Our university customers want a full-size walking humanoid for research on gait and handling, and for demonstrations to visitors. We plan to build and support it ourselves.

1. Volume is 30 a year. Works cost is to stay under 60,000 dollars each, with all tooling paid off in the first year.
2. It stands between 1.5 and 1.85 m tall, and walks through an 800 mm clear doorway with its arms hanging.
3. Mass is 57 kg with battery.
4. It has 54 driven axes, with five-fingered hands.
5. Each hand lifts 2 kg with the arm stretched out level, for short lifts. Reach from shoulder to fingertip is at least 600 mm.
6. It holds itself on one leg, knee bent by 60 degrees, for 10 seconds. A hard step, twice its weight on one foot, does no damage.
7. Supply is 48 V and never passes 60 V. One charge gives an hour of walking. Our charger gives 54.6 V and 5 A on a two-pole GX16 plug.
8. Legs, trunk, neck and arms know their position at switch-on, without moving.
9. Someone beside it, and an operator across the hall, can each cut drive power. The computers keep running, and the robot sinks without breaking itself.
10. It hangs from our gantry by two slings with carabiners of 8 mm wire. Two handlers can catch it by hand near the shoulders, with twice its weight on their hold.
11. It works in dry indoor air up to 40 °C.
12. A failed joint drive comes out with hand tools and without cutting a wire.

We are a small robot builder with an assembly hall and electronics bench. Suppliers within reach do casting, moulding, sheet work, forging, machining, printing, forming, extrusion, welding, gear cutting and coating.

**Design reasoning**

**What the legs and arms must hold**

1. **Weight.** Motors, gears, battery and a stiff frame add up to about 65 kg, an estimate. That is over the 57 kg asked, so I size the loads for 65 kg: 638 N, or 1,275 N in a hard step.
   - Knee: on one leg at 60 degrees, with the hip over the ankle, the knee lies 395 x sin 27 = 180 mm off the load line. 638 x 0.18 = 115 N m.
   - Ankle: weight on the ball of the foot, 100 mm ahead, asks 64 N m.
   - Hip roll: the robot's middle is 117 mm from the standing leg's hip. 638 x 0.117 = 75 N m.
   - Shoulder: 2 kg at 589 mm asks 11.6 N m. The arm's own weight brings it to about 23.

**Keeping the shins light**

2. **The ankle drives sit in the thigh.** The obvious place is at the ankle. Motor, gears and output bearing of two drives weigh 1.6 kg. At 725 mm from the hip they add 0.86 kg m² to the swinging leg; at 120 mm they add 0.02. Each drive turns a crank, a link moves a rocker on the knee axle, and a ball-ended rod runs down to the heel. Equal travel pitches the foot, opposite travel rolls it, so both motors work on each axis.

3. **The knee drive shares the hip pitch axis.** At the knee it would be a drum 130 mm across, with over 2 kg at 330 mm. A 45 mm crank and a rod to an equal lever on the shin keep the ratio at one to one.

4. **The knee rod is sized by buckling.** With the knee nearly straight, peak torque pushes it with 250.8 / (0.045 x cos 65) = 13.2 kN. Only 8 mm of thickness fits beside the crank and in the shin's fork. A plain 8 x 19 bar would buckle at π² x 71,700 x 811 / 330² = 5.3 kN. So the middle swells to 22 x 19, with 8 mm blades at the ends. I estimate about 27 kN for this shape, still to be tested.

5. **Two milled plates make the thigh.** They are 8 mm thick and 50 mm apart, and step outward at the knee, where they are 6 mm thick. Two spacers and a milled bridge tie them, on spigots that take the shear. The bridge also stops the straightened knee. A polyurethane block on the shin meets it at 128.5 degrees, for the robot that loses power.

**Two kinds of reducer**

6. **Planetary in the legs, strain wave above.** The knee motor turns at 2,600 rpm. Through 22 to 1 that gives 12 rad/s; through a strain wave set of 100 to 1 it would give 2.7, too slow for a step. Arms, waist and neck need less speed and a hollow shaft for cables, so there 100 to 1 fits.

| Axis | Asked, N m | Rated | Peak |
|---|---|---|---|
| Knee, hip pitch | 115 (knee) | 90 | 251 |
| Hip roll, yaw | 75 (roll) | 50 | 140 |
| Ankle pitch | 64 | 37 | 104 |
| Waist | 45 | 52 | 147 |
| Shoulder | 23 | 24 | 54 |
| Elbow | 14 | 10 | 36 |
| Wrist bend | 7 | 5 | 11 |

7. **Seven module sizes serve 30 joints.** Each has a turned housing, a bonded frameless motor, a crossed roller output bearing, and its driver board on the back. The other 24 axes are one finger drive, bought, with 1.1 N m: three for the thumb, three for the index and two for each other finger.

8. **The output's angle comes back through the middle.** A motor encoder alone would need a homing move. In strain wave modules the cable tube turns with the output and carries a ring magnet. In leg modules a 3 mm spindle runs through the sun gear to a magnet under the board.

**Trunk, falls and handling**

9. **Battery in the chest.** The 48 V, 15 Ah pack stands on a milled floor between two cut plates of 4.76 mm. A contactor feeds eight fused chains. From 57 V a chopper puts braking energy into a resistor. A button on the back and a radio receiver each open the contactor; the computers run from the battery's own outlet.

10. **A welded rail round the neck.** Handlers grip it, and two M6 eyes on its posts, rated at 75 kg each, take the slings. Twice the weight on the rear bar, 156 mm behind the posts, gives each side tube 1,275 x 156 / 2 = 99 N m. In a 14 x 3 tube that is 413 MPa, so it is tempered 42CrMo4, which yields at 750.

**Skins for thirty robots**

11. **No moulds.** Seven large skin shapes at an assumed 20,000 dollars a mould would put 4,700 dollars on each of the first thirty robots. Vacuum forming on simple tools avoids that, but asks for draft and no undercuts. So turned-in edges, posts and carriers are printed in nylon and bonded on. The other covers are printed.

**Making**
- Load-bearing links, cranks and leg housings: 7075, milled or turned. Arm housings, torso frame and finger links: 6061.
- Crank and link pins, knee axle and ankle cross: 42CrMo4, hardened and ground.
- Torso plates: laser cut, with the screw holes drilled.
- Thigh shells, shin guards, chest and back: formed ABS. Visor: formed polycarbonate. Other covers: PA12 powder, mostly painted.
- Bought: gear sets, motors, bearings, wrapped bushes, rod ends, finger drives, battery, computers, cameras.

**Cables**
- Arm, waist and neck leads run inside the hollow shafts. Each small driver's onward lead has crimped contacts that click into the plug's housing last, and come out again.
- Two flat cables to each leg cross the hip roll joint above its axis, then hang in a loop for yaw and pitch.

**Assembly and service**
1. Build and run each module on the bench.
2. Bolt the waist yaw and hip roll drives into the pelvis; add the hip brackets, then the yaw drives.
3. Build each half thigh with its two drives, the outer one with shin and foot. Bolt the inner half to the hip bracket, then close the halves on spigots and the sliding knee axle. Five screws and a rod end open them again.
4. Build the torso base aside and bolt it to the waist, then add frame plates, neck, head and arms.
5. Fit the covers, and test on the gantry.

**Check against the brief**
1. Cost: not costed; parts, labour and tooling have to be priced against the 60,000 dollars before release. Shared modules, one finger drive and mould-free skins serve it.
2. Height: met, 1,676 mm. Width: met, 580 mm over the elbows.
3. Mass: missed, about 65 kg. Stiff legs and large motors cost it. The twelve leg motors weigh 4 x (1.29 + 0.69 + 0.45) = 9.7 kg in all, so smaller ones can't save the 8 kg. Can you take 65 kg?
4. Axes: met, 54.
5. Payload: met for short lifts; elbow and wrist run at 1.4 times rated torque, under their peaks. At the fingertips, 92 mm out, 2 kg asks 19.6 x 0.092 = 1.8 N m of four fingers with 1.1 each. Reach: met, 681 mm.
6. One leg: torque met; ten seconds above rated torque to be tested for heat. Hard step: missed. The knee asks 229 N m of 251, but the hip roll asks 150 of 140, and the ankle 128 of 104 with the load on the ball of the foot. Those two would give way; whether that does damage is to be tested. Gear sets of 28 to 1 for hip roll and yaw, which share a module, and 20 to 1 at the ankle must replace 22 and 14, for 140 x 28 / 22 = 178 N m and 104 x 20 / 14 = 149. That slows them by 21 and 30%, and gears, cranks, rods and rocker bearings have to be worked out for it; those bearings would be tilted with 149 / 2 / 0.045 x 0.021 = 35 N m in place of 24. The knee's spare 22 N m hangs on the estimated 65 kg, so I weigh the first robot before it takes such a step.
7. Voltage: missed in hard braking. The chopper starts at 57 V, and at 60 V its 3.3 ohm resistor takes 60² / 3.3 = 1.1 kW; harder braking is to be tested. One knee can brake with 251 x 12 = 3 kW, so the leg drivers must short their motors' phases before 60 V; that current, and whether a shorted knee still bears a hard step, have to be worked out. Charger plug: met, by a two-pole GX16 inlet for 7 A. Walking: about 10 A from 15 Ah suggests over an hour; to be tested.
8. Position at switch-on: met, by an absolute magnet on each of the 30 outputs; the widest range is 230 degrees.
9. Stops: met for the button. The radio's sender is bought apart from the robot, and its range is to be tested. Sinking: not shown. There are no brakes. From the drawn stance each knee buffer takes an estimated 80 J, and the knee reaches 135.5 degrees; its rod runs free only to 136. From straight legs the hips fall 404 mm, which gives up to 638 x 0.404 / 2 = 129 J a knee. A larger buffer, or braking by the leg drivers, has to be worked out before release, then tested.
10. Gantry: met with the slings upright, at 33 kg an eye; the eyes' holes are 14 mm. Handlers' hold: not shown. The plain tube sees 413 of 750 MPa, but at the rear posts a 10.2 mm hole takes its top and bottom; the welds that carry the load there have to be worked out and tested. Handlers' safety from a runaway arm: missed, for the reason given under the trade-offs.
11. Heat at 40 °C: to be tested.
12. Drive change: to be tested.

Trade-offs, some of them still open:
- Peak knee torque near either end of travel would overload the drive's crossed roller bearing. No task asks for it there, but the drivers must also limit it; how far has to be worked out.
- With the eyes in the front posts, the head turns only 30 degrees each way.
- Shoulder pitch and the arms' twist joints have no hard stop. A runaway arm could strike a handler at the rail well inside its travel, where a stop wouldn't help, so each arm driver must short its own motor when the joint passes a set speed or leaves its range. That speed, and how far the arm still swings, have to be worked out.
- The fingertips' slots have 0.1 mm of room, closer than powder printing holds, so some need fitting by hand.

The model that follows doesn't yet have the stronger hip and ankle gearing, the drivers' guard against a runaway arm, the one against 60 V, the limit on knee torque, or the larger knee buffer or braking for sinking from straight legs. All five hold up its release.

design.py (build123d, millimetres) builds the pieces and their assembly, and ends with product, the parts list, where each made piece names the folder of its shop programs. Part 1 of 6:

FILE: design.py
"""It faces -y and its left is +x."""
import functools
import math
from dataclasses import dataclass
from typing import NamedTuple

from build123d import *


def sin(degrees):
    return math.sin(math.radians(degrees))


def cos(degrees):
    return math.cos(math.radians(degrees))


def polar(radius, degrees):
    return radius * cos(degrees), radius * sin(degrees)


# ---------------------------------------------------------------- skeleton
# The frame is sized to about 0.6 of yield for twice the robot's weight on one foot, and twice weight and payload on an arm.
HIP_X = 117  # hip roll and yaw axes from the middle
HIP_DROP = 143  # hip roll axis to hip pitch axis
THIGH = 330
SHIN = 395
ANKLE_HEIGHT = 52
WAIST_RISE = 121  # hip roll axis to waist roll axis
SHOULDER_X = 238
SHOULDER_Z = 292  # above the waist roll axis, as all heights of the torso
NECK_Z = 452  # neck pitch axis
ARM_TWIST = 121  # shoulder centre to the twist drive's face
ELBOW_DROP = 62  # and on to each next face or axis
FOREARM_TWIST = 129
WRIST_DROP = 47
WRIST_TWIST = 122


class Stance(NamedTuple):
    """One side's angles from the upright pose: outward, forward or bent."""
    hip_roll: float
    hip_yaw: float
    hip_pitch: float
    knee: float
    ankle: float
    shoulder_pitch: float
    shoulder_roll: float
    elbow: float
    wrist: float
    wrist_twist: float


LEFT_STANCE = Stance(-1, -6, 42, 88, 46, -1, 2, 2, 8, -10)
RIGHT_STANCE = Stance(0, 0, 35, 64, 29, -1, 4, 2, 16, 16)
FINGER_CURL = {1: ((12, 22), (10, 72)), -1: ((2, 4), (4, 8))}  # knuckle and tip of the index, and of the others; left is 1
THUMB_SWING = {1: 24, -1: 2}
THUMB_CURL = (-8, 8)

# ---------------------------------------------------------------- outer shapes
# Creased rows: z, y of the front, (x, y, softness) of each crease, y of the back.
TORSO = ((-20, -72, 46, -64, .3, 78, -36, .3, 85, -1, .06, 74, 72, .3, 86),  # the back
         (3, -102, 60, -92, .25, 108, -46, .25, 118, -1.5, .06, 108, 90, .3, 100),
         (43, -113, 75, -101, .1, 120, -48, .2, 130, -1.5, .06, 120, 96, .3, 104),
         (118, -121, 92, -106, .07, 128, -52, .2, 138, -1.5, .06, 127, 98, .3, 106),
         (205, -128, 108, -106, .07, 139, -58, .25, 148, -1, .06, 136, 104, .3, 116),
         (250, -129, 116, -104, .3, 146, -70, .3, 156, 0, .06, 142, 98, .3, 116),
         (305, -116, 110, -96, .33, 144, -68, .3, 155, 0, .06, 140, 88, .3, 106),
         (350, -88, 92, -72, .33, 128, -50, .3, 141, 0, .06, 124, 64, .3, 84),
         (372, -68, 74, -56, .33, 108, -36, .3, 119, 0, .06, 104, 48, .3, 64),
         (386, -52, 56, -42, .33, 80, -26, .3, 88, 0, .06, 76, 36, .3, 50))
HELMET = ((-46, -117, 22, -114, .3, 32, -102, .3, 26, -72, .3, -64),
          (-34, -124, 48, -116, .3, 58, -94, .2, 48, -40, .3, -24),
          (-12, -128, 66, -114, .25, 77, -84, .1, 60, 6, .3, 30),
          (16, -130, 76, -114, .2, 87, -75, .04, 73, 34, .3, 62),
          (76, -132, 82, -115, .2, 94, -57, .04, 82, 50, .3, 86),
          (121, -131, 76, -115, .25, 89, -43, .06, 74, 50, .3, 84),
          (145, -126, 59, -110, .3, 78, -22, .2, 62, 46, .3, 76),
          (167, -98, 42, -84, .3, 62, -6, .3, 52, 42, .3, 62),
          (178, -66, 30, -55, .3, 48, 2, .3, 41, 35, .3, 50),
          (183, -14, 11, -10, .3, 22, 8, .3, 18, 21, .3, 27))
# Oval rows: z, x from and to, y from and to, fullness.
BREASTPLATE = ((158, -48, 48, -109, -50, 5), (182, -56, 56, -133, -50, 5), (198, -61, 61, -140, -50, 5), (250, -79, 79, -139, -44, 4.8),
               (300, -88, 88, -125, -48, 4.5), (345, -88, 88, -97, -30, 4), (376, -70, 70, -52, -10, 3))
CAMERA_BROW = ((10, -49, 49, -98, -50, 5.2), (25, -56, 56, -118, -50, 5.2), (40, -57, 57, -122, -50, 5.2), (66, -55, 55, -109, -50, 5.2))
# The forks of the arm bend about x.
SHOULDER_FORK = ((-118, -37, 37, -37, 37, 2), (-85, -44, 44, -39, 39, 2.3), (-45, -53, 53, -41, 41, 3), (0, -56, 56, -43, 43, 3.6),
                 (20, -55, 55, -38, 38, 3.8), (33, -51, 51, -27, 27, 3.8), (40, -45, 45, -14, 14, 3.6), (42, -39, 39, -6, 6, 3.5))
ELBOW_NECK = ((12, -38, 38, -21, 21, 6), (36, -38, 38, -21, 21, 5.5), (47, -38, 38, -27, 27, 3.3), (57, -39, 39, -35, 35, 2.2))
ELBOW_FORK = ((-126, -36, 36, -36, 36, 2), (-100, -39, 39, -37, 37, 2.2), (-77, -46, 46, -35.5, 35.5, 2.6), (-61, -50, 50, -34.5, 34.5, 3), (-42, -52, 52, -34, 34, 3.8),
              (-22, -52, 52, -34, 34, 5), (0, -52, 52, -34, 34, 5.5), (17, -52, 52, -29.5, 29.5, 5.5), (29, -49, 49, -18, 18, 5), (34, -43, 43, -6, 6, 4))
WRIST_NECK = ((12, -35, 35, -21, 21, 5), (27, -35, 35, -25, 25, 4), (42, -37, 37, -35, 35, 2.2))
WRIST_FORK = ((-119, -28, 28, -28, 28, 2), (-95, -36, 36, -32, 32, 2.2), (-64, -47, 47, -35, 35, 2.8), (-36, -50, 50, -33, 33, 3.8), (-20, -50, 50, -31.5, 31.5, 5),
              (0, -50, 50, -30, 30, 5.5), (15, -50, 50, -26, 26, 5.5), (25, -46, 46, -16, 16, 5), (29, -40, 40, -6, 6, 4))
HAND_SKIN = ((-104, -15, 15, -44, 44, 5), (-80, -16, 20, -45, 46, 5), (-40, -16, 22, -45, 45, 5), (-18, -18, 23, -39, 39, 4), (-6, -20, 22, -29, 29, 3))
FINGERTIP = ((-46, -3, 4, -3, 3, 2.2), (-42, -6, 7, -7, 7, 2.4), (-30, -8, 9, -9, 9, 3), (-9.5, -9, 10, -9.7, 9.7, 4))
THUMB_BASE = ((-42, -24, 16, -15, 15, 4), (-16, -24, 17, -17, 17, 4), (12, -24, 15, -16, 16, 4))
THUMB_TIP = ((-51, -5, 6, -5, 5, 2.2), (-46, -10, 11, -10, 10, 2.5), (-30, -13, 14, -13, 13, 3), (-1, -14, 15, -14, 14, 3.5))
# Thigh rows: z, half width, y from and to, fullness.
THIGH_SKIN = ((-370, 45, -12, 12, 4), (-359, 54, -29, 28, 4), (-330, 58, -47, 41, 4.2), (-280, 65, -65, 52, 3.4), (-200, 77, -76, 68, 3),
              (-120, 85, -77, 71, 3.2), (-36, 89, -78.5, 78, 5.2), (0, 90, -78.5, 78.5, 5.6), (36, 89, -71, 71, 5.8), (61, 85, -51, 51, 5.8), (77, 73, -17, 17, 4.5))
# Shin guard rows: z, half width at the open back, y of the keel.
SHIN_SKIN = ((-392, 27, -27), (-335, 33, -43), (-250, 42, -60), (-150, 54, -75), (-70, 65, -82), (-10, 69, -84), (40, 70, -88))
# Shoe rows run from heel to toe: distance ahead of the ankle, half width, height, fullness.
SHOE_SKIN = ((-71, 5, 8, 2.5), (-66, 17, 18, 3), (-46, 27, 22, 3), (0, 28, 23, 3), (40, 35, 26, 2.7), (80, 42, 23, 2.7), (112, 37, 18, 2.7),
             (131, 22, 14, 2.7), (138, 5, 6, 2.3))

# ---------------------------------------------------------------- joint modules
PLAY = 0.04  # comes off the diameter of a pilot or journal
TIGHT = 0.02  # goes on the diameter of what is pressed in
SNUG = 0.01  # and on a journal in a ball bearing, m5
SLIP = 0.02  # play of a bearing's outer ring, a gear's pilot and a dowel's free end
RUN = 0.025  # comes off a journal in a wrapped bush, f7
NIP = 0.15  # gap under the clamp of a crossed roller's outer ring, which may be 0.12 under its width
INNER_NIP = 0.08  # and of its inner ring in a leg module, which may be 0.075 under
LEAD_IN = 0.5  # chamfer on a milled seat or spigot
DOWEL_OUT = 3.8  # a dowel stands this far out of each module's output face
PILOT = 1.5  # depth of a pilot
HEAD = 4  # a strain wave module's output face stands this far before its bearing
SCREW_LENGTHS = (4, 5, 6, 8, 10, 12, 14, 16, 20, 25, 30, 35, 40, 45, 50)
CLEAR = {2: 2.2, 2.5: 2.7, 3: 3.4, 4: 4.3, 5: 5.5, 6: 6.6, 8: 9}  # ISO 273 holes
PRINTED_CLEAR = {2: 2.4, 2.5: 2.9}  # ISO 273 medium, for the bolt circles of printed covers and caps
CAP_HEAD = {2: 3.8, 2.5: 4.5, 3: 5.5, 4: 7, 5: 8.5, 6: 10, 8: 13}  # ISO 4762 heads
CAP, SUNK, BUTTON = "ISO4762", "ISO10642", "ISO7380"  # class 12.9, 10.9 and 10.9, all set with thread locker


class Bolts(NamedTuple):
    """A bolt circle."""
    thread: float
    pcd: float
    count: int
    start: float = 0

    @property
    def angles(self):
        return [self.start + 360 * k / self.count for k in range(self.count)]

    @property
    def spots(self):
        return [polar(self.pcd / 2, a) for a in self.angles]

    def between(self, d, count):
        """Dowels on the same circle, half way between the screws."""
        return Bolts(d, self.pcd, count, self.start + 180 / self.count)


class Slots(NamedTuple):
    """Radial slots with round ends."""
    width: float
    inner: float  # radii of the ends' centres
    outer: float
    angles: list


class Bearing(NamedTuple):
    bore: float
    od: float
    width: float
    grams: float

    @property
    def size(self):
        return f"{self.bore}x{self.od}x{self.width}"


class Motor(NamedTuple):
    od: float
    stack: float
    length: float  # over the end windings
    gap: float  # the stator's bore
    bore: float  # the rotor's bore
    rim: float
    rated: float
    peak: float
    rpm: float
    grams: tuple  # stator, rotor


class Cup(NamedTuple):
    """A strain wave component set, ordered with a plain large bore for a hollow shaft."""
    size: int
    ratio: int
    od: float
    width: float
    depth: float  # output face to circular spline
    boss: float
    bore: float  # of the boss, H6: it centres the cup
    ring_bolts: Bolts
    boss_bolts: Bolts
    dowel: Bolts
    rated: float
    peak: float
    grams: tuple  # circular spline, flexspline, wave generator
    series: str = "standard"


class Driver(NamedTuple):
    name: str
    od: float
    bore: float
    thickness: float
    room: float  # for the parts on top
    bolts: Bolts
    inlet: tuple  # the bus comes in here, over the board's top
    outlet: tuple  # and goes on from here
    leads: list  # where the motor's leads come up
    lead_hole: float


SMALL_DRIVER = Driver("Small driver", 38, 13, 1.2, 3.1, Bolts(2, 32, 2), (0, 12.1, 2), (0, -16.3, 0), [(0, 16.3)], 4.5)
LARGE_DRIVER = Driver("Large driver", 62, 21, 1.6, 4.6, Bolts(2.5, 54, 3), (0, 25, 2), (0, -25, 2), [(-24, 0)], 8)
PHASE_PADS = Bolts(0, 71, 5, 108)  # on a leg driver: the first three of the places between its screws
PHASE_WAY = 6.4
LEG_DRIVER = Driver("Leg driver", 80, 0, 1.6, 3.1, Bolts(2.5, 72, 5), (24, 22, 4.2), (24, -22, 4.2), PHASE_PADS.spots[:3], 6.5)
BUS_PLUG = 18  # width of the way for a Pico-Lock plug with its latches
BUS_MOUTH = 4.7  # the lead leaves it sideways, this far from the middle of the socket
PAD_WAY = 8  # width of the notch over a small driver's outlet, for its lead and a soldering iron
XT60_PINS = [(LEG_DRIVER.inlet[0] + x, y) for x in (-3.6, 3.6) for y in (-7, 7)]
XT60_LEGS = [(LEG_DRIVER.inlet[0] + x, y) for x in (-6.75, 6.75) for y in (-13, 13)]
CAN_SOCKET = (12.5, 19)
THERMISTOR = (20, 29)  # where its lead comes up to a leg driver


@dataclass(eq=False)
class Wave:
    """A hollow strain wave module. Its output face is z = 0, and z runs back to the driver."""
    name: str
    od: float
    bearing: Bearing
    gear: Cup
    motor: Motor
    rotor_bearing: Bearing
    tube: float
    ties: Bolts
    mount: Bolts
    output: Bolts
    driver: Driver
    lead: float  # diameter of the bus lead that goes on through it
    disc: float = 1.2  # the clamp disc's thickness

    def __post_init__(self):
        self.race = self.bearing.od + SLIP
        self.flange = (self.bearing.bore + self.bearing.od) // 2 - 2
        self.stepped = self.motor.od < self.gear.od  # then it is mounted by its step, else by its back
        self.tie_z = 2.3 + self.ties.thread
        self.bearing_end = HEAD + self.bearing.width
        self.nose_end = self.bearing_end - 3
        self.cup_z = self.bearing_end + self.disc
        self.ring_z = self.cup_z + self.gear.depth
        self.seam_z = self.ring_z + 3
        self.shield_z = self.ring_z + self.gear.width
        self.front_z = self.shield_z + 1.2  # the rotor's front bearing
        self.plug = self.rotor_bearing.bore - 0.5  # the wave generator's bore
        ring = self.gear.ring_bolts
        self.head_z = self.shield_z + (SHIELD if self.stepped else SHIELD_SEAT)  # where its screws bear; under the windings they lie in pockets
        self.head_pockets = Slots(6.4, ring.pcd / 2 + 3 - ring.thread, self.gear.od / 2 + 1, ring.angles)
        self.coil_z = self.shield_z + ring.thread + 0.5 if self.stepped else round(self.head_z + 0.55 * ring.thread + WINDING_GAP, 1)
        self.stack_z = self.coil_z + (self.motor.length - self.motor.stack) / 2
        self.wall_z = self.coil_z + self.motor.length + 1
        self.rear_z = self.wall_z - 0.6  # the rotor's rear bearing
        self.lip_z = self.rear_z + self.rotor_bearing.width + FLOAT
        self.board_z = self.wall_z + 7.5
        self.mount_z = self.coil_z + 3 if self.stepped else self.board_z + self.driver.thickness + self.driver.room + 1
        self.pilot = self.motor.od + 6 if self.stepped else self.driver.od + 1
        self.dowel = self.gear.dowel  # it pins link, flange and cup together, in place of the sixth screw
        self.dowel_length = round(DOWEL_OUT + self.cup_z + CUP_BOSS)
        self.screws = [spot for k, spot in enumerate(self.output.spots) if k != 3]
        self.ratio = -self.gear.ratio
        self.rated = min(self.gear.rated, 0.7 * self.motor.rated * self.gear.ratio)
        self.peak = min(self.gear.peak, 0.7 * self.motor.peak * self.gear.ratio)


@dataclass(eq=False)
class Planet:
    """A leg module: a two-stage planetary set, which a gear maker builds to order, lies inside the rotor. Its output face is z = 0."""
    name: str
    od: float
    mount_z: float
    bearing: Bearing
    motor: Motor
    ratio: int
    gear_grams: tuple  # ring, carrier, sun
    ring_bolts: Bolts
    carrier_bolts: Bolts
    mount: Bolts
    output: Bolts
    dowel: Bolts
    retainer_screws: int
    capped: bool = False  # a large bearing lies in a cap, which the mounting screws draw onto it
    driver: Driver = LEG_DRIVER
    rotor_bearing: Bearing = Bearing(12, 18, 4, 3)
    dowel_length: float = 12
    lead: float = 3  # diameter of a phase lead, 2.5 mm2

    def __post_init__(self):
        self.flange = self.bearing.bore + 6
        self.pocket = self.carrier_bolts.pcd + 2 * self.carrier_bolts.thread + 1  # pilots the next link
        self.pilot = self.bearing.od + (5 if self.capped else 14)
        self.gear_od = self.motor.bore - 6
        self.sun = round((self.gear_od - 7) / (math.sqrt(self.ratio) - 1))  # two equal stages
        self.race = self.bearing.od + SLIP
        self.bearing_z = RETAINER_Z + (4 if self.capped else 2)
        self.bearing_end = self.bearing_z + self.bearing.width
        self.face_z = self.bearing_end - 2 if self.capped else self.bearing_z + NIP  # the housing's front
        self.flange_end = self.bearing_end + (2.5 if self.capped else 1.5)
        self.floor_z = self.flange_end - 5
        self.web_end = self.flange_end + 3
        self.coil_z = self.web_end + 1
        self.stack_z = self.coil_z + (self.motor.length - self.motor.stack) / 2
        self.rotor_end = self.stack_z + self.motor.stack + 2
        self.wall_z = self.rotor_end + 1.5 + self.rotor_bearing.width
        self.board_z = self.wall_z + END_PLATE + THERMAL_PAD
        self.screws = self.output.spots
        self.ring_dowels = self.ring_bolts.between(4, 2)
        self.carrier_dowels = self.carrier_bolts.between(self.carrier_bolts.thread, 2)
        # The ring gear has a pilot, and the carrier's first dowel a reamed hole; the other dowels only take torque, on the flanks of slots.
        ring, pins = self.ring_dowels, self.carrier_dowels
        self.ring_slots = Slots(ring.thread + PLAY, ring.pcd / 2 - DOWEL_SLOT, ring.pcd / 2 + DOWEL_SLOT, ring.angles)
        self.carrier_slot = Slots(pins.thread + PLAY, pins.pcd / 2 - DOWEL_SLOT, pins.pcd / 2 + DOWEL_SLOT, pins.angles[1:])
        self.slotted = self.motor.gap > PHASE_PADS.pcd  # then the driver's pads lie over the rotor, and the leads come out further off
        self.lead_slots = (Slots(PHASE_WAY, self.driver.od / 2 + 3.5, self.motor.od / 2 - self.motor.rim - 2, PHASE_PADS.angles[:3]),
                           Slots(3.2, math.hypot(*THERMISTOR), self.motor.gap / 2 + 6, [math.degrees(math.atan2(*THERMISTOR[::-1]))]))
        self.retainer_z = self.mount_z if self.capped else RETAINER_Z  # where its screws bear
        self.retainer_bolts = Bolts(2.5, self.mount.pcd if self.capped else self.bearing.od + 7, self.retainer_screws, 15)
        self.end_bolts = Bolts(2.5, (self.od + self.motor.od) / 2, 4, 10)
        self.rated = 0.95 * self.motor.rated * self.ratio
        self.peak = 0.95 * self.motor.peak * self.ratio


# The rotor's encoder disc has 1.2 mm poles, whose field is down to 0.04 % at the output's chip, 3 mm away.
# Its own chip takes the difference between neighbouring poles, in which the smooth field of the output's magnet cancels.
ROTOR_DISC, OUTPUT_MAGNET, SPINDLE_MAGNET = -2.3, 0.2, -3.8  # from the driver's underside
RING_MAGNET = 3  # height of a strain wave output's magnet, whose chip stands beside its middle
DISC = 0.8
DISC_STEP = 1  # its bore is this much under the rotor's journal, whose end is its shoulder
SPINDLE = 3  # brings a leg module's output angle back through the sun
SPINDLE_TIP = 1.5  # in its magnet, whose bore is small to keep the field on the axis strong
LINER = 3  # the cable tube stands this far out, and lines the hole in the next bracket
CUP_BOSS = 3  # thickness of a flexspline's boss
SHIELD = 1.4  # the wall between strain wave gear and motor
SHIELD_SEAT = 0.8
WINDING_GAP = 1.2  # from the end windings to a screw's head
FLOAT = 0.7  # room for the wave washer behind a strain wave rotor; the parts' tolerances make it 0.45 to 0.95
WASHER_FREE = 1.3  # its free height
WASHER_STRIP = {15: 0.15, 18: 0.2, 27: 0.3}  # by the bearing's diameter; it presses with 5, 9 and 10 N
LIP = 0.7  # behind a rotor's rear bearing
DOWEL_SLOT = 0.5  # room each way along a dowel's slot
RETAINER_Z = 0.5
SUN_SHAFT = 10
SUN_HEX = 8  # across the flats that drive it
SUN_BEARING = Bearing(6, 12, 4, 1.7)  # in the carrier, so that the rotor runs between two bearings
CARRIER = 7  # thickness of its plate
END_PLATE = 2.8
ENCODER_ROOM = 28
THERMAL_PAD = 0.5
# Phase currents, as amplitudes, rated and peak: 1.3 and 3.5 A, 3.2 and 9, 4 and 11.5, 6.6 and 18.5, 8.5 and 24, 14.5 and 41, 30 and 85.
MOTOR_40 = Motor(40, 8, 15.2, 25.5, 17, 1.5, 0.1, 0.28, 5000, (61, 22))
MOTOR_50 = Motor(50, 8, 16, 35, 26, 1.6, 0.25, 0.7, 5000, (85, 33))
MOTOR_50_LONG = Motor(50, 14, 22, 35, 26, 1.6, 0.42, 1.2, 3800, (113, 49))
MOTOR_70 = Motor(70, 10, 20, 51, 40, 2, 0.75, 2.1, 3500, (193, 72))
MOTOR_85 = Motor(85, 13, 24, 63, 51, 2.2, 1.4, 3.9, 2400, (334, 120))
MOTOR_100 = Motor(100, 15, 27, 75, 62, 2.5, 2.4, 6.7, 2400, (509, 177))
MOTOR_115 = Motor(115, 25, 38, 87, 72, 2.8, 4.3, 12, 2600, (921, 367))  # ordered with its coils in parallel
# Rated at 2000 rpm; at rest or slowly the sets hold 8.9, 14, 39 and 108 N m all day. Weight and payload ask 7, 14, 23 and 45 at most.
CUP_11 = Cup(11, 100, 40, 5, 17.2, 17.5, 8.7, Bolts(2.5, 35, 6), Bolts(2.5, 13, 6, 30), Bolts(2, 14.5, 1, 180), 5, 11, (25, 10, 15))
CUP_14 = Cup(14, 100, 50, 6, 18.5, 23, 11, Bolts(3, 44, 6), Bolts(3, 17, 6, 30), Bolts(3, 18.5, 1, 180), 10, 36, (45, 18, 27), "high-torque")
CUP_17 = Cup(17, 100, 60, 6.5, 21.4, 27.2, 11, Bolts(3, 54, 6), Bolts(4, 19, 6, 30), Bolts(4, 22, 1, 180), 24, 54, (75, 30, 45))
CUP_25 = Cup(25, 100, 85, 10, 21.8, 40, 20, Bolts(4, 75, 6), Bolts(5, 30, 6, 30), Bolts(5, 33, 1, 180), 67, 157, (210, 84, 126))
WRIST = Wave("Wrist", 50, Bearing(20, 36, 8, 40), CUP_11, MOTOR_40, Bearing(10, 15, 4, 2), 7,
             Bolts(2.5, 45, 4), Bolts(2.5, 45, 4, 45), Bolts(2.5, 14.5, 6), SMALL_DRIVER, 3.1)  # also forearm twist and neck
ELBOW = Wave("Elbow", 60, Bearing(25, 41, 8, 50), CUP_14, MOTOR_50, Bearing(12, 18, 4, 3), 9,
             Bolts(2.5, 55, 4), Bolts(2.5, 55, 4, 45), Bolts(3, 19, 6), SMALL_DRIVER, 3.6)  # also upper-arm twist
SHOULDER = Wave("Shoulder", 70, Bearing(30, 55, 10, 120), CUP_17, MOTOR_50_LONG, Bearing(12, 18, 4, 3), 9,
                Bolts(2.5, 65, 6), Bolts(2.5, 65, 6, 30), Bolts(4, 23.5, 6), SMALL_DRIVER, 3.6)
WAIST = Wave("Waist", 99, Bearing(50, 80, 13, 270), CUP_25, MOTOR_70, Bearing(20, 27, 4, 6), 16,
             Bolts(4, 92, 6), Bolts(4, 92, 6, 30), Bolts(5, 41, 6), LARGE_DRIVER, 4, 1.9)
ANKLE = Planet("Ankle", 96, 10, Bearing(50, 66, 8, 80), MOTOR_85, 14, (130, 130, 20),
               Bolts(3, 54, 6), Bolts(3, 21, 6, 30), Bolts(3, 89, 6, 30), Bolts(4, 35, 6), Bolts(4, 35, 1, 90), 6)
HIP = Planet("Hip", 112, 12.5, Bearing(60, 90, 13, 300), MOTOR_100, 22, (180, 220, 25),
             Bolts(3, 65, 8), Bolts(4, 31, 8, 30), Bolts(4, 104, 6, 30), Bolts(5, 50, 6), Bolts(5, 50, 1, 270), 3, capped=True)
KNEE = Planet("Knee", 130, 14, Bearing(80, 96, 8, 110), MOTOR_115, 22, (260, 400, 30),
              Bolts(3, 75, 16), Bolts(5, 46, 8), Bolts(4, 122, 8, 22.5), Bolts(6, 70, 8, 22.5), Bolts(5, 70, 1, 180), 10, lead=4)  # also hip pitch; leads of 4 mm2
WAVES = (WRIST, ELBOW, SHOULDER, WAIST)

# ---------------------------------------------------------------- covers
WALL = 2.4  # large printed covers
THIN = 1.8  # small printed covers
FORMED = 2.2  # vacuum-formed shells
SEAM = 0.15  # glue line, and half the gap between covers
BOND = 0.18  # glue line on a thigh carrier's posts
SMALL_TAPPER, TAPPER = "TAPPING 2.2x6.5", "TAPPING 2.9x9.5"
SMALL_CORE, CORE = 1.8, 2.3  # their holes in plastic

# ---------------------------------------------------------------- leg, its inside
KNEE_RANGE = (5, 128)
KNEE_STOPS = (3, 128.5)  # the shin's lever meets the thigh bridge's nose; its buffer meets the bridge's anvil
KNEE_SQUARE = 70  # here the knee's levers stand square to the thigh; the rod runs free to 136
BUFFER = (16, 28, 56)  # width, height and length; polyurethane, 95 Shore A. A free fall from the stance, 80 J, squeezes it 11 mm, to a knee of 135.5
BUFFER_SEAT = (16, -90)  # y and z of its middle on the shin
ANKLE_RANGE = (-25, 63)  # the controller also keeps knee less ankle within -41 to 113, just short of the cranks' stops
CRANK = 45  # radius of the knee and ankle cranks, and of the levers that they move
KNEE_PIN = polar(CRANK, 180 - KNEE_SQUARE)  # on the shin
LINK_ANGLE = -36  # of an ankle crank from straight back, with the leg upright
LINK_PIN = (CRANK * cos(LINK_ANGLE), CRANK * sin(LINK_ANGLE))
CRANK_STOP = 46  # a pin this far ahead of each ankle drive meets an ear of its crank, 10 degrees before either dead centre
CRANK_EAR = 88  # angle from the crank's pin to each ear
ROCKER_STOP = 80  # at the same angle from straight back, the link's eye on the rocker meets the thigh bridge's nose; the other way it meets the knee sleeve
HEEL_BALL = (46, 14)  # y and z of the rod ends from the ankle, and from the knee
ANKLE_DRIVE = 120  # below the hip pitch axis
HIP_FACE = 17  # output faces of the hip pitch and knee drives from the middle of the thigh
PLATE_X = (25, 33)
ANKLE_FACE = PLATE_X[1] - ANKLE.mount_z
KNEE_X = (42.6, 48.6, 51)  # the plate's lower part, and its bearing boss
JOGGLE = (-251, -234)  # the points of the V where the plate steps out; its arms leave room for the ankle rods
TONGUE_X = 5.6
ROD_HALF = 4  # the knee rod's blades, between crank and hip tongue and in the shin's fork
ROD_SHANK = (11, 65 - THIGH, -90)  # against buckling: half width, from and to
ROD_EDGES = (-12, 7, 25)  # y of its front, its back, and the belly that stiffens its upper blade
ROD_FILLET = 4  # from blade to shank
SHIN_HALF = 11
LINK_X = (12.5, 17.5)
LINK_RIB = (4, -130, -16)  # against buckling: height, from and to
ROCKER_X = 18
ROCKER = 8  # its thickness
ROCKER_SEAT = 19.5  # x of the shoulder that its bearing is clamped to
ROCKER_HUB = 50
ROCKER_BOLTS = Bolts(2.5, 42.5, 6)
KNEE_BEARING = Bearing(20, 37, 9, 37)  # 6904 without a cage, as for pivots: a free fall onto the buffer gives each 5.4 kN
ROCKER_BEARING = Bearing(20, 36, 8, 40)  # crossed rollers, since link and rod tilt the rocker with 24 N m
AXLE_END = (15, 4.5)  # diameter and depth of the socket in the axle's nut
AXLE_GRIP = 17.5  # of the screw inside the axle
PIN_HOLE = 0.07  # comes off the holes that the knee and ankle pins are pressed into
STUD = 10  # a rod end's ball from its seat
ROD_INSET = 28  # and from the end of its rod
STUD_THREAD = 8
HEEL_HALF = 9
ANKLE_HALF = 16
ROD_LENGTH = round(math.hypot(SHIN, ROCKER_X + ROCKER - HEEL_HALF)) - 2 * ROD_INSET
SPACERS = [(-61, -62), (61, -62)]
SPACER = 16
BRIDGE_SPIGOTS = [(0, -194), (0, -220)]
THIGH_TIES = {10: SPACERS, 12: BRIDGE_SPIGOTS}  # by diameter, the spigots that take the shear between the thigh plates; an M6 goes through each
TIE_SPIGOT = 3.5
BRIDGE = ((-8.5, -283.5), (-2, -283.5), (10.5, -246, 20), (10.5, -199, 20), (4, -184, 3), (-8.5, -184, 3))  # between knee rod and ankle links
BRIDGE_FOOT = -231  # it bears on the plates down to here
ANVIL_HALF = 7.5
THIGH_POSTS = [(48, -80), (-32, -182), (32, -182)]
THIGH_CABLE = (-17, 40)
THIGH_HOLE = 25
GUARD_SCREWS = [(-20, -54), (-12, -260)]  # y of the head's seat, z
SOLE = 6
FOOT_PLATE = 6
FOOT_SPINE = 12.7  # the rib that the lugs stand on
FOOT_TOP = SOLE + FOOT_SPINE - ANKLE_HEIGHT
LUG_Y = (14, 22)
HEEL_RELIEF = 4  # the heel lug's nose is round for this length, so that the shin's fork passes it as the foot rolls with the toes down
LUG_SCREWS = {"toe": [(-5, -18), (5, -18)], "heel": [(0, 19), (0, 31)]}
SHOE_SCREWS = [(-17, -80), (17, -80), (0, 52)]
STRIPE = 19  # half width of the black stripe, where the thigh shells part
STRIPE_Z = (-34, -130)
STRIPE_SLOT = (-4, -116)  # x and z of the corner of the slot that the hip tongue swings in
SEAM_SCREW = (-28, -124)  # x and z of the screw that ties the inner shell to the stripe
SEAM_SEAT = -68
CREST = 17  # x of the thigh's fullest section
LEAN = 5.5
INNER_EDGE = ((-STRIPE, 90), (-STRIPE, -140, 200), (-10, -200, 150), (CREST - 7, -258), (-STRIPE, -262, 9), (-STRIPE, -390))
OUTER_EDGE = ((STRIPE + 2, 90), (STRIPE + 2, -140, 200), (36, -205, 80), (55, -243, 30), (110, -262))
KNEE_HOLLOW = (49, -184)  # half width and top of the opening behind the knee
GUARD_TOP = ((-100, 40), (-58, -18, 60), (-22, -46, 40), (2, -42, 20), (20, -26))
GUARD_END = ((20, -388), (-100, -322))
GUARD_BACK = 14


class CrankPin(NamedTuple):
    """A hardened cap that is screwed down over a spigot of its crank."""
    name: str
    d: float
    length: float
    spigot: float
    thread: float
    head: float = 1.1

    @property
    def depth(self):
        return self.length + self.head - 0.7 * self.thread


LINK_PIVOT = CrankPin("Link pin", 14, 5.6, 10, 5)
ROD_PIVOT = CrankPin("Knee crank pin", 16, 8.3, 12, 6)


# ---------------------------------------------------------------- pelvis and torso, their inside
YAW_FACE = -39.5  # hip yaw output, from the hip roll axis
ROLL_FACE = 68
YOKE = 10  # thickness of the hip brackets' flanges
RING = 8  # and of the plates that leg modules sit in
YOKE_CHEEK = 22
PELVIS_Y = (ROLL_FACE + HIP.mount_z - RING, ROLL_FACE + HIP.mount_z)
WAIST_FACE = 57  # waist yaw output above the hip roll axis
SHELF_Z = WAIST_FACE - WAIST.mount_z
SHELF_SCREWS = [(x, z) for x in (-32, 32) for z in (-28, 16)]
GUARD_POSTS = [(x, SHELF_Z - 5) for x in (-22, 22)]
IMU_SCREWS = [(-16, 0), (16, 0)]
WAIST_ROLL_FACE = -28
WAIST_CABLE_Z = -53
WAIST_BUSH = (14, 16, -48.5)  # bore, diameter and z: a bus plug passes it end on, as it does the waist's tubes
CABLE_BUSH = 7  # nylon tube that lines a cable's hole
FLOOR_Z = (52, 62)
FLOOR_HALF = 80
FRAME_Y = 48
FRAME = 4.76  # 3/16 inch plate
DECK_HALF = 115
NECK_FACE = NECK_Z - WRIST_DROP
DECK_Z = (NECK_FACE - WRIST.mount_z - 8, NECK_FACE - WRIST.mount_z)
PITCH_FACE = 50  # shoulder pitch output from the shoulder's centre
BLOCK_X = SHOULDER_X - PITCH_FACE - SHOULDER.mount_z
FLOOR_SCREWS = [(x, sum(FLOOR_Z) / 2) for x in (-68, -24, 24, 68)]
DECK_SCREWS = [(x, sum(DECK_Z) / 2) for x in (-85, -40, 40, 85)]
BLOCK_SCREWS = [(-5, -16), (-5, 16)]
CONE_POSTS = [(-42, 0), (42, 0)]
CONE = (77, 141, 8)  # radius and x of the shoulder cone's foot, and how far its centre lies below the axis
FLANK_SCREWS = [(y, sum(FLOOR_Z) / 2) for y in (-22, 22)]
CHEST_POSTS = [(x, z) for x in (-84, 84) for z in (130, 225)]
BACK_POSTS = [(x, z) for x in (-72, 72) for z in (140, 300)]
BACK_PANEL = (80, 83)
PANEL_FEET = [(0, 241), (-57, 306), (57, 306)]
PANEL_EDGE = 233  # the power board's sockets and fuses lie open below it
BACK_STRAP = (92, 95, 184)  # y from and to of the frame that joins the back shell's posts, and z of its cross bar
FANS = [(-40, 261), (40, 261)]  # they blow out; air comes in round the waist
FAN_SCREWS = [(-20, -20), (20, 20)]  # 50 mm fan
VENTS = [(x, z + dz) for x, z in FANS for dz in (-19.5, -6.5, 6.5, 19.5)]
STOP_Z = 320
STOP_TUBE = (27, 34)  # takes a blow on the stop button straight to the back frame
NECK_WAY = 34  # the neck yaw driver's plug lies open through the deck, this far forward
POWER_BUTTON, CHARGE_SOCKET = (38, 302), (-38, 302)
LEG_CABLES = {"hip": 9, "knee": 23}  # x of each leg's two cables
LEG_CABLE_Y = 82
CLAMP_SCREWS = [(-39, 66), (39, 66)]
CAMERA_Z = 33
CAMERA_Y = -104.5  # the chest camera's seat: its lenses lie against the slot
CAMERA_SCREWS = [(-22.5, 0), (22.5, 0)]  # depth camera, M3 45 apart
TORSO_TOP = 384
ARM_HOLE_X = 122
FLANK_EDGE = ((52, 1, 45), (80, 20, 60), (112, 112, 30), (135, 126, 30), (200, 126))
SADDLE = (94, 118, 352)
COLLAR = 74
RAIL = (106, -148, 196, 396)  # half width, front, back, height
RAIL_BAR = 14  # tempered chrome-molybdenum tube, which yields at 750 MPa: twice the robot's weight on the rear bar gives 400 at the posts
RAIL_WALL = 3
RAIL_POST = 10
RAIL_POSTS = (-40, 40)
POWER_BOARD = (126, 100, 181)  # width, height, z
BOARD_Y = FRAME_Y + FRAME + 6.6  # its top, on spacers
POWER_SCREWS = [(x, y) for x in (-58, 58) for y in (-45, 45)]
POWER_SOCKETS = {"battery": (-46, 160), "left hip": (LEG_CABLES["hip"], 142), "right hip": (-LEG_CABLES["hip"], 142), "left knee": (LEG_CABLES["knee"], 142),
                 "right knee": (-LEG_CABLES["knee"], 142), "waist": (0, 190), "left arm": (44, 216), "right arm": (-44, 216), "neck": (0, 222),
                 "converter": (42, 140), "motion computer": (54, 170), "vision computer": (54, 200), "stop button": (-14, 225), "radio stop": (-46, 136),
                 "coil": (-34, 136), "left fan": (26, 225), "right fan": (-26, 225), "brake resistor": (-56, 196)}  # x and z
FUSE_PEGS = {f"{side} {name}": (way * x, -19.5) for name, x in LEG_CABLES.items() for side, way in (("left", -1), ("right", 1))}  # on the board, from its middle
FUSE_PEGS |= {"waist": (-6.4, 17.6), "left arm": (-40.6, 43.6), "right arm": (40.6, 43.6), "neck": (3.3, 31.6)}


class Unit(NamedTuple):
    """A bought box with tapped holes in its base."""
    size: tuple
    thread: float
    spots: list
    seat: tuple = (0, 0)


def four(u, v):
    return [(-u, -v), (u, -v), (u, v), (-u, v)]


def shifted(spots, by):
    return [(u + by[0], v + by[1]) for u, v in spots]


BATTERY = Unit((150, 86, 190), 5, four(62, 20))
FRONT_UNITS = {"Vision computer": Unit((110, 100, 45), 3, four(48, 42), (0, 232)), "Motion computer": Unit((110, 90, 35), 3, four(48, 37), (0, 126))}
BACK_UNITS = {"Contactor": Unit((44, 36, 36), 4, [(-16, 0), (16, 0)], (-50, 98)), "Converter": Unit((58, 56, 22), 3, [(-24, 0), (24, 0)], (45, 98)),
              "Radio stop": Unit((30, 46, 18), 3, [(-9, 0), (9, 0)], (-6, 98)), "Brake resistor": Unit((28, 50, 16), 3, [(0, -18), (0, 18)], (-80, 180))}
IMU = Unit((40, 34, 16), 3, IMU_SCREWS)
CAMERA = Unit((84, 20, 20), 3, CAMERA_SCREWS, (0, 108))
CHEST_CAMERA = Unit((72, 12, 11), 3, CAMERA_SCREWS, (0, CAMERA_Z))
DISPLAY = Unit((86, 56, 8), 2.5, [(-36, -10), (36, -10)], (0, 46))

# ---------------------------------------------------------------- head
HELMET_SEAM = 20
FACE = ((52, -41, 54), (76, 40, 160), (76, 146, 64))
VISOR = ((44, -32, 44), (63, 30, 140), (63, 90, 26))
FACE_WALL = -99
EAR = (-4, 79)
HELMET_LUGS = [(-71, 58), (71, 58)]
HELMET_POSTS = [(-38, 58), (38, 58)]
HEAD_BAR = (-70, 30)  # y of the faces that the helmet's halves sit on


# ---------------------------------------------------------------- arm and hand, their inside
class Bend(NamedTuple):
    """A barrel in a fork. The axis is x, with the output on -x; the fork carries the next twist drive."""
    name: str
    drive: Wave
    face: float
    twist: Wave
    length: float  # axis to that drive's face
    barrel: float
    half: float  # half the barrel's length
    slots: tuple  # where the fork's gap ends, on -y and +y
    cheek_bolts: Bolts
    rows: tuple
    stem: float  # half the fork bracket's width at its foot
    drop: float = 0  # the twist face above to the axis
    neck: tuple = ()
    plate: float = 4  # the barrel bracket's thickness behind the drive
    scoop: tuple = ()  # (y, z) of the notch across the fork's front and back, which leaves a U-shaped facet under the gap

    @property
    def seat(self):
        return self.twist.mount_z - self.length

    @property
    def back(self):
        return self.drive.mount_z - self.face

    @property
    def lug(self):
        return self.twist.od / 2 + 5

    @property
    def lug_spots(self):
        return [(5, self.seat - 12), (5, self.seat - 24)]


SHOULDER_BEND = Bend("Shoulder", SHOULDER, 40, ELBOW, ARM_TWIST, 78, 31, (-48, -33), Bolts(2, 34, 6), SHOULDER_FORK, 22.5)
ELBOW_BEND = Bend("Elbow", ELBOW, 42, WRIST, FOREARM_TWIST, 68, 36.5, (-42, -42), Bolts(2, 31, 6), ELBOW_FORK, 14, ELBOW_DROP, ELBOW_NECK, 5.5,
                  ((45, 12), (22.5, -41), (45, -102)))
WRIST_BEND = Bend("Wrist", WRIST, 40, WRIST, WRIST_TWIST, 62, 34, (-35, -35), Bolts(2, 26, 6), WRIST_FORK, 12, WRIST_DROP, WRIST_NECK,
                  scoop=((45, 32), (24, -34), (45, -82)))
CUFF_SEAM = -110
STEADY = (30, 13, 31)  # the screw above the forearm's ring: its angle round the twist drive, its height on it, and the radius of its seat
STEADY_DEPTH = 6
WEB = 4  # plates of the arm brackets
FOOT = 5.5  # and their feet
STEM = 15  # half the width of a barrel bracket
STEM_DEPTH = 12  # above its drive
BARREL_SCREWS = [(12, -8), (12, 8)]
SHOULDER_RING = SHOULDER_BEND.face - SHOULDER.mount_z
SHOULDER_FOOT = 7
HOOD_SCREW = (-38.5, 22)

SHOULDER_CABLE = -38.5  # x where it passes the ring
CABLE_SLOT = 3  # half width
KNUCKLE = 108
PHALANX = 46
FINGERS = {"index": -31.5, "middle": -10.5, "ring": 10.5, "little": 31.5}
SERVO = 6.8  # half the section of a finger drive
SERVO_HOLES = [(-4.5, 24), (4.5, 24)]  # across its axis; they are blind, and lie in the corners beside its 10 mm motor
SERVO_SIDE_HOLES = [(-4.5, 17), (4.5, 17)]  # along it
SERVO_TAP = 3.3
EARS = (7.05, 10)
KEY = 5  # square key that takes a finger drive's torque to its link
FINGER_FLOOR = 9
PALM_PLATE = EARS[1]
THUMB_AXIS = (-46, -21)
THUMB_KNUCKLE = (-19 - SERVO, -24)
HAND_POSTS = [(-19, -38), (21, -71)]
BACK_SCREWS = [(-15, -50), (-14, -70)]  # their heads show in the back of the hand
BACK_SEAT = 10.3
HAND_BOARD = (36, 40, (10, -42))
HAND_BOARD_SCREWS = [(-14, -16), (14, 16)]
HAND_BOARD_GAP = 3  # from the palm frame
HAND_BOARD_TOP = HAND_BOARD_GAP + 1.6
HAND_PAD = (30, 16, (0, 5))  # fills that gap under the converter, whose heat it takes to the frame
HAND_INLET = (0, 15)
HAND_OUTLETS = [(14 - 5.6 * k, -8.8) for k in range(6)]
FINGER_LEAD = 1.6


# ---------------------------------------------------------------- sculpted bodies


def even(rows, count):
    """Rows at even steps, on curves that pass through the given ones and never overshoot them."""
    steps = [math.hypot(b[0] - a[0], max(abs(v - u) for u, v in zip(a[1:], b[1:]))) for a, b in zip(rows, rows[1:])]
    rates = [[(v - u) / h for u, v in zip(a, b)] for a, b, h in zip(rows, rows[1:], steps)]
    slopes = [rates[0], *([2 * p * q / (p + q) if p * q > 0 else 0 for p, q in zip(a, b)] for a, b in zip(rates, rates[1:])), rates[-1]]
    out = []
    for i in range(count):
        s, k = i * sum(steps) / (count - 1), 0
        while k < len(steps) - 1 and s > steps[k]:
            s, k = s - steps[k], k + 1
        t, h = s / steps[k], steps[k]
        out.append([(1 + 2 * t) * (1 - t) ** 2 * a + t * (1 - t) ** 2 * h * p + t * t * (3 - 2 * t) * b + t * t * (t - 1) * h * q
                    for a, b, p, q in zip(rows[k], rows[k + 1], slopes[k], slopes[k + 1])])
    return out


def oval(z, x0, x1, y0, y1, n):
    """Points round a level section. n: 2 an ellipse, 3 full, 6 nearly square."""
    points = []
    for k in range(24):
        c, s = cos(97.5 + 15 * k), sin(97.5 + 15 * k)
        r = (abs(c) ** n + abs(s) ** n) ** (-1 / n)
        points.append(Vector((x0 + x1 + (x1 - x0) * r * c) / 2, (y0 + y1 + (y1 - y0) * r * s) / 2, z))
    return points


def creased(z, front, *sizes):
    """Points round a symmetric level section: y of the front, (x, y, softness) of each crease on the left, y of the back."""
    left = [(Vector(x, y, z), soft) for x, y, soft in zip(sizes[0:-1:3], sizes[1::3], sizes[2::3])]
    corners = [(Vector(0, sizes[-1], z), 0.33), *((Vector(-p.X, p.Y, z), soft) for p, soft in left[::-1]), (Vector(0, front, z), 0.33), *left]
    guide = []
    for k, (p, soft) in enumerate(corners):
        guide += [p + (corners[k - 1][0] - p) * soft, p + (corners[(k + 1) % len(corners)][0] - p) * soft]
    guide = [q for a, b in zip(guide, guide[1:] + guide[:1]) for q in (a, (a + b) / 2)]
    return [(guide[k - 1] + guide[k] * 4 + guide[(k + 1) % len(guide)]) / 6 for k in range(len(guide))]


@functools.cache
def skin(rows, wall=0, shut=(False, False), section=oval, count=22):
    """A smooth solid through rows that rise in z. With wall: the room inside, which runs past each end that isn't shut."""
    rings = [section(*row) for row in even(rows, count)]
    if wall:
        inner = []
        for i, ring in enumerate(rings):
            below, above = rings[max(i - 1, 0)], rings[min(i + 1, count - 1)]
            normals = [(ring[(k + 1) % len(ring)] - ring[k - 1]).cross(above[k] - below[k]).normalized() for k in range(len(ring))]
            inner.append([p - n * wall for p, n in zip(ring, normals)])
        for end, way in ((0, 1), (-1, -1)):
            z = rings[end][0].Z + way * (wall if shut[end] else -abs(wall))
            inner[end] = [Vector(p.X, p.Y, z) for p in inner[end]]
        rings = inner
    return Solid.make_loft([Wire([Edge.make_spline(ring, periodic=True, parameters=list(range(len(ring) + 1)))]) for ring in rings])


# ---------------------------------------------------------------- features, used inside BuildPart
# An axis is "X", "Y" or "Z"; a spot or sketch across it is given in (y, z), (x, z) or (x, y).
ACROSS = {"X": Plane.YZ, "Y": Plane.XZ, "Z": Plane.XY}
ALONG = {"X": Vector(1, 0, 0), "Y": Vector(0, 1, 0), "Z": Vector(0, 0, 1)}
CUT, KEEP = Mode.SUBTRACT, Mode.INTERSECT
FAR = 500


def outline(*corners):
    """A polygon through (u, v) or (u, v, corner radius)."""
    face = Face(Wire.make_polygon([c[:2] for c in corners]))
    for u, v, radius in (c for c in corners if len(c) > 2):
        face = face.fillet_2d(radius, [min(face.vertices(), key=lambda p: math.hypot(p.X - u, p.Y - v))])
    return face


def both_sides(*corners):
    """An outline from its half on +u."""
    return outline(*corners, *((-c[0], *c[1:]) for c in corners[::-1] if c[0]))


def oblong(u0, u1, v0, v1, *radius):
    return outline((u0, v0, *radius), (u1, v0, *radius), (u1, v1, *radius), (u0, v1, *radius))


def lever(*eyes):
    """The outline that runs anticlockwise round circles (u, v, radius); a negative radius is a hollow."""
    normals = []
    for (u0, v0, r0), (u1, v1, r1) in zip(eyes, eyes[1:] + eyes[:1]):
        normals.append(math.degrees(math.atan2(v1 - v0, u1 - u0) - math.acos((r0 - r1) / math.hypot(u1 - u0, v1 - v0))))
    arcs = []
    for (u, v, r), come, go in zip(eyes, normals[-1:] + normals, normals):
        sweep = (go - come) % 360 - 360 * (r < 0)
        arcs.append([(u + r * cos(come + sweep * t), v + r * sin(come + sweep * t)) for t in (0, 0.5, 1)])
    return Face(Wire([e for a, b in zip(arcs, arcs[1:] + arcs[:1]) for e in (Edge.make_three_point_arc(*a), Edge.make_line(a[2], b[0]))]))


def prism(axis, face, a, b):
    return Solid.extrude(Pos(ALONG[axis] * a) * (ACROSS[axis] * face), ALONG[axis] * (b - a))


def square(side):
    return oblong(-side / 2, side / 2, -side / 2, side / 2)


def hexagon(flats):
    return outline(*Bolts(0, flats / cos(30), 6).spots)


def disc(d, spot=(0, 0)):
    return Face(Wire.make_circle(d / 2, Plane((*spot, 0))))


def slab(axis, face, a, b, mode=Mode.ADD):
    """Extrudes a sketch along the axis from a to b."""
    extrude(Pos(ALONG[axis] * a) * (ACROSS[axis] * face), amount=b - a, dir=ALONG[axis], mode=mode)


def block(x0, x1, y0, y1, z0, z1, mode=Mode.ADD):
    slab("Z", oblong(x0, x1, y0, y1), z0, z1, mode)


def boss(axis, d, a, b, spots=((0, 0),), mode=Mode.ADD):
    add([prism(axis, disc(d, spot), a, b) for spot in spots], mode=mode)


def holes(axis, d, a, b, spots=((0, 0),)):
    boss(axis, d, a, b, spots, CUT)


def cut_slots(slots, a, b):
    add([prism("Z", lever(*((*polar(r, angle), slots.width / 2) for r in (slots.inner, slots.outer))), a, b) for angle in slots.angles], mode=CUT)


def cones(axis, wide, narrow, face, back, spots):
    """At 45 degrees, from the face toward the back."""
    way = ALONG[axis] * math.copysign(1, back - face)
    return [Solid.make_cone(wide / 2, narrow / 2, abs(wide - narrow) / 2, Plane(ACROSS[axis].from_local_coords(spot) + ALONG[axis] * face, z_dir=way)) for spot in spots]


def bores(axis, d, mouth, back, spots=((0, 0),), lead=LEAD_IN):
    """Holes with a lead-in."""
    holes(axis, d, mouth, back, spots)
    add(cones(axis, d + 2 * lead, d, mouth, back, spots), mode=CUT)


def spigot(axis, d, root, end, spots=((0, 0),)):
    """A boss with a lead-in."""
    boss(axis, d, root, end - math.copysign(LEAD_IN, end - root), spots)
    add(cones(axis, d - 2 * LEAD_IN, d, end, root, spots))


def tapped(axis, thread, face, way, spots):
    """Blind holes for two diameters of thread."""
    holes(axis, thread, face, face + way * 2.6 * thread, spots)


def counterbored(axis, thread, face, back, spots):
    holes(axis, CLEAR[thread], face, back, spots)
    holes(axis, CAP_HEAD[thread] + 0.6, face, face + math.copysign(thread + 0.2, back - face), spots)


def countersunk(axis, thread, face, back, spots, clear=CLEAR):
    holes(axis, clear[thread], face, back, spots)
    add(cones(axis, 2.24 * thread, thread, face, back, spots), mode=CUT)


def turned(*corners):
    """Revolves a section of (diameter, z) or (diameter, z, chamfer) about Z."""
    points = [Vector(c[0] / 2, 0, c[1]) for c in corners]
    section = []
    for k, (c, p) in enumerate(zip(corners, points)):
        section += [p + (q - p).normalized() * c[2] for q in (points[k - 1], points[(k + 1) % len(points)])] if len(c) > 2 else [p]
    revolve(Face(Wire.make_polygon(section)), Axis.Z)


def sleeve(bore, od, a, b, *chamfer):
    turned((bore, a), (od, a, *chamfer), (od, b, *chamfer), (bore, b))


def thigh_section(z, half, y0, y1, n):
    """An oval that leans in from its crest, so that each half leaves its forming tool."""
    points = []
    for p in oval(0, -1, 1, -1, 1, n):
        x = p.X * half + CREST * (1 - p.X ** 2) ** 3
        points.append(Vector(x, (y0 + y1) / 2 + p.Y * ((y1 - y0) / 2 - LEAN * abs(p.X)), z))
    return points


def shin_section(z, half, crest):
    """A keel in front, and sides that open toward the back, where the guard is trimmed."""
    return creased(z, crest - 3, 0.66 * half, 0.66 * crest, .33, half, 14, .3, half + 3, 44, .2, 60)


def shoe_section(z, half, height, n):
    return oval(z, -half, half, -height, height, n)


def torso(wall=0):
    return skin(TORSO, wall, (False, False), creased, 30)


def helmet(wall=0):
    return skin(HELMET, wall, (True, True), creased)


def shin_guard(wall=0):
    return skin(SHIN_SKIN, wall, (False, False), shin_section, 12)


def shoe(wall=0):
    return Rot(90, 0, 0) * skin(SHOE_SKIN, wall, (True, True), shoe_section, 26)


@functools.cache
def thigh(wall=0):
    """The ends slope from the crest, for draft."""
    top, low = THIGH_SKIN[-1][0] - 1 - wall, THIGH_SKIN[0][0] + 1 + wall
    ends = outline((-100, low + 4), (CREST, low), (100, low + 3), (100, top - 3), (CREST, top), (-100, top - 4))
    return skin(THIGH_SKIN, wall, (True, True), thigh_section, 40) & prism("Y", ends, -FAR, FAR)


@functools.cache
def trunk(side, wall=0):
    """The chest (side -1) with breastplate and camera brow, or the back; the top slopes, for draft."""
    body = torso(wall)
    if side < 0:
        body = body + skin(BREASTPLATE, wall, (True, True)) + skin(CAMERA_BROW, wall, (True, True), oval, 10)
    return body & prism("X", outline((0, -FAR), (200 * side, -FAR), (200 * side, TORSO_TOP - 10 - wall), (0, TORSO_TOP - wall)), -FAR, FAR)


@functools.cache
def thigh_shell():
    return thigh() - thigh(FORMED)


@functools.cache
def helmet_shell():
    return helmet() - helmet(WALL)


# ---------------------------------------------------------------- standard parts


def make_screw(name):
    kind, size = name.split()
    d, length = map(float, size.lstrip("M").split("x"))
    shank = [(0, -length), (d, -length, 0.1 * d)]
    with BuildPart() as screw:
        if kind == CAP:
            top, key = d, {2: 1.5, 2.5: 2, 3: 2.5, 8: 6}.get(d, d - 1)
            turned(*shank, (d, 0), (CAP_HEAD[d], 0), (CAP_HEAD[d], top), (0, top))
        elif kind == SUNK:
            top, key = 0, {2: 1.3, 2.5: 1.5, 3: 2, 4: 2.5, 5: 3, 6: 4}[d]
            turned(*shank, (d, -0.62 * d), (2.24 * d, 0), (0, 0))
        elif kind == BUTTON:
            top, key = 0.55 * d, {2.5: 1.5, 3: 2, 4: 2.5, 5: 3, 6: 4}[d]
            turned(*shank, (d, 0), (1.88 * d, 0), (1.72 * d, 0.22 * d), (0.85 * d, top), (0, top))
        else:  # thread-forming pan head, its recess
            top, key = 0.8 * d, 0.7 * d
            turned((0, -length), (0.2 * d, -length), (d, 0.8 * d - length), (d, 0), (1.9 * d, 0), (1.9 * d, top, 0.3 * d), (0, top))
        with BuildSketch(Plane.XY.offset(top)):
            RegularPolygon(key / 2, 6, major_radius=False)
        extrude(amount=-0.45 * d, mode=CUT)
    return screw.part


def make_nut(thread, flats, height):
    with BuildPart() as nut:
        slab("Z", hexagon(flats), 0, height)
        holes("Z", thread, 0, height)
    return nut.part


def make_ring(bore, od, length):
    """A bush, ring magnet, spacer or cut tube."""
    with BuildPart() as ring:
        sleeve(bore, od, 0, length)
    return ring.part


def make_dowel(d, length):
    with BuildPart() as dowel:
        sleeve(0, d, 0, length, min(0.4, 0.15 * d))
    return dowel.part


def make_outer_ring(bearing):
    return make_ring((bearing.bore + bearing.od) / 2 + 0.05, bearing.od, bearing.width)


def make_inner_ring(bearing):
    return make_ring(bearing.bore, (bearing.bore + bearing.od) / 2 - 0.05, bearing.width)


def ball_row(bearing, play):
    """The balls of a rotor bearing, which keep its rings together, as one band"""
    pitch, ball = (bearing.bore + bearing.od) / 2, 1.4 + play
    sleeve(pitch - ball, pitch + ball, (bearing.width - ball) / 2, (bearing.width + ball) / 2)


def make_grooved_ring(bearing):
    with BuildPart() as ring:
        add(make_outer_ring(bearing))
        with BuildPart(mode=CUT):
            ball_row(bearing, 0.1)
    return ring.part


def make_ball_ring(bearing):
    with BuildPart() as ring:
        add(make_inner_ring(bearing))
        ball_row(bearing, 0)
    return ring.part


def make_wave_washer(bearing):
    """Three waves, as wide as the outer ring. It is drawn 0.2 into that ring, which it presses."""
    strip, rims = WASHER_STRIP[bearing.od], ((bearing.bore + bearing.od) / 2 + 0.3, bearing.od - 0.2)
    rise = FLOAT + 0.2 - strip
    edges = [Edge.make_spline([Vector(*polar(d / 2, a), rise * sin(1.5 * a) ** 2) for a in range(0, 360, 15)], periodic=True, parameters=list(range(25))) for d in rims]
    with BuildPart() as washer:
        add(Solid.extrude(Face.make_surface_from_curves(*edges), (0, 0, strip)))
    return washer.part


def make_encoder_disc(bearing, od):
    return make_ring(bearing.bore - DISC_STEP, od, DISC)


def make_stator(m):
    motor, z0, z1 = m.motor, m.stack_z, m.stack_z + m.motor.stack
    inner, outer, end = motor.gap + 2.6, motor.od - 2 * motor.rim, m.coil_z + motor.length
    with BuildPart() as stator:
        turned((inner, m.coil_z), (outer, m.coil_z, 0.3 * (z0 - m.coil_z)), (outer, z0), (motor.od, z0), (motor.od, z1), (outer, z1),
               (outer, end, 1), (inner, end), (inner, z1), (motor.gap, z1), (motor.gap, z0), (inner, z0))
    return stator.part


def make_rotor(m):
    with BuildPart() as rotor:
        sleeve(m.motor.bore, m.motor.gap - 1.2, m.stack_z - 2, m.stack_z + m.motor.stack + 2)
    return rotor.part


def make_circular_spline(m):
    with BuildPart() as ring:
        sleeve(2.54 * m.gear.size + 0.1, m.gear.od, m.ring_z, m.ring_z + m.gear.width)
        holes("Z", CLEAR[m.gear.ring_bolts.thread], m.ring_z, m.coil_z, m.gear.ring_bolts.spots)
    return ring.part


def make_flexspline(m):
    pitch, top, diaphragm = 2.54 * m.gear.size, m.ring_z + m.gear.width, m.cup_z + 0.9 + m.gear.size / 50
    with BuildPart() as cup:
        turned((m.gear.bore, m.cup_z), (m.gear.boss, m.cup_z), (m.gear.boss, m.cup_z + 0.5), (pitch, m.cup_z + 0.5), (pitch, top), (pitch - 1.2, top),
               (pitch - 1.2, diaphragm), (m.gear.boss, diaphragm), (m.gear.boss, m.cup_z + CUP_BOSS), (m.gear.bore, m.cup_z + CUP_BOSS))
        holes("Z", m.dowel.thread + SLIP, m.cup_z, m.cup_z + CUP_BOSS, m.dowel.spots)
        holes("Z", CLEAR[m.gear.boss_bolts.thread], m.cup_z, m.cup_z + CUP_BOSS, m.gear.boss_bolts.spots)
    return cup.part
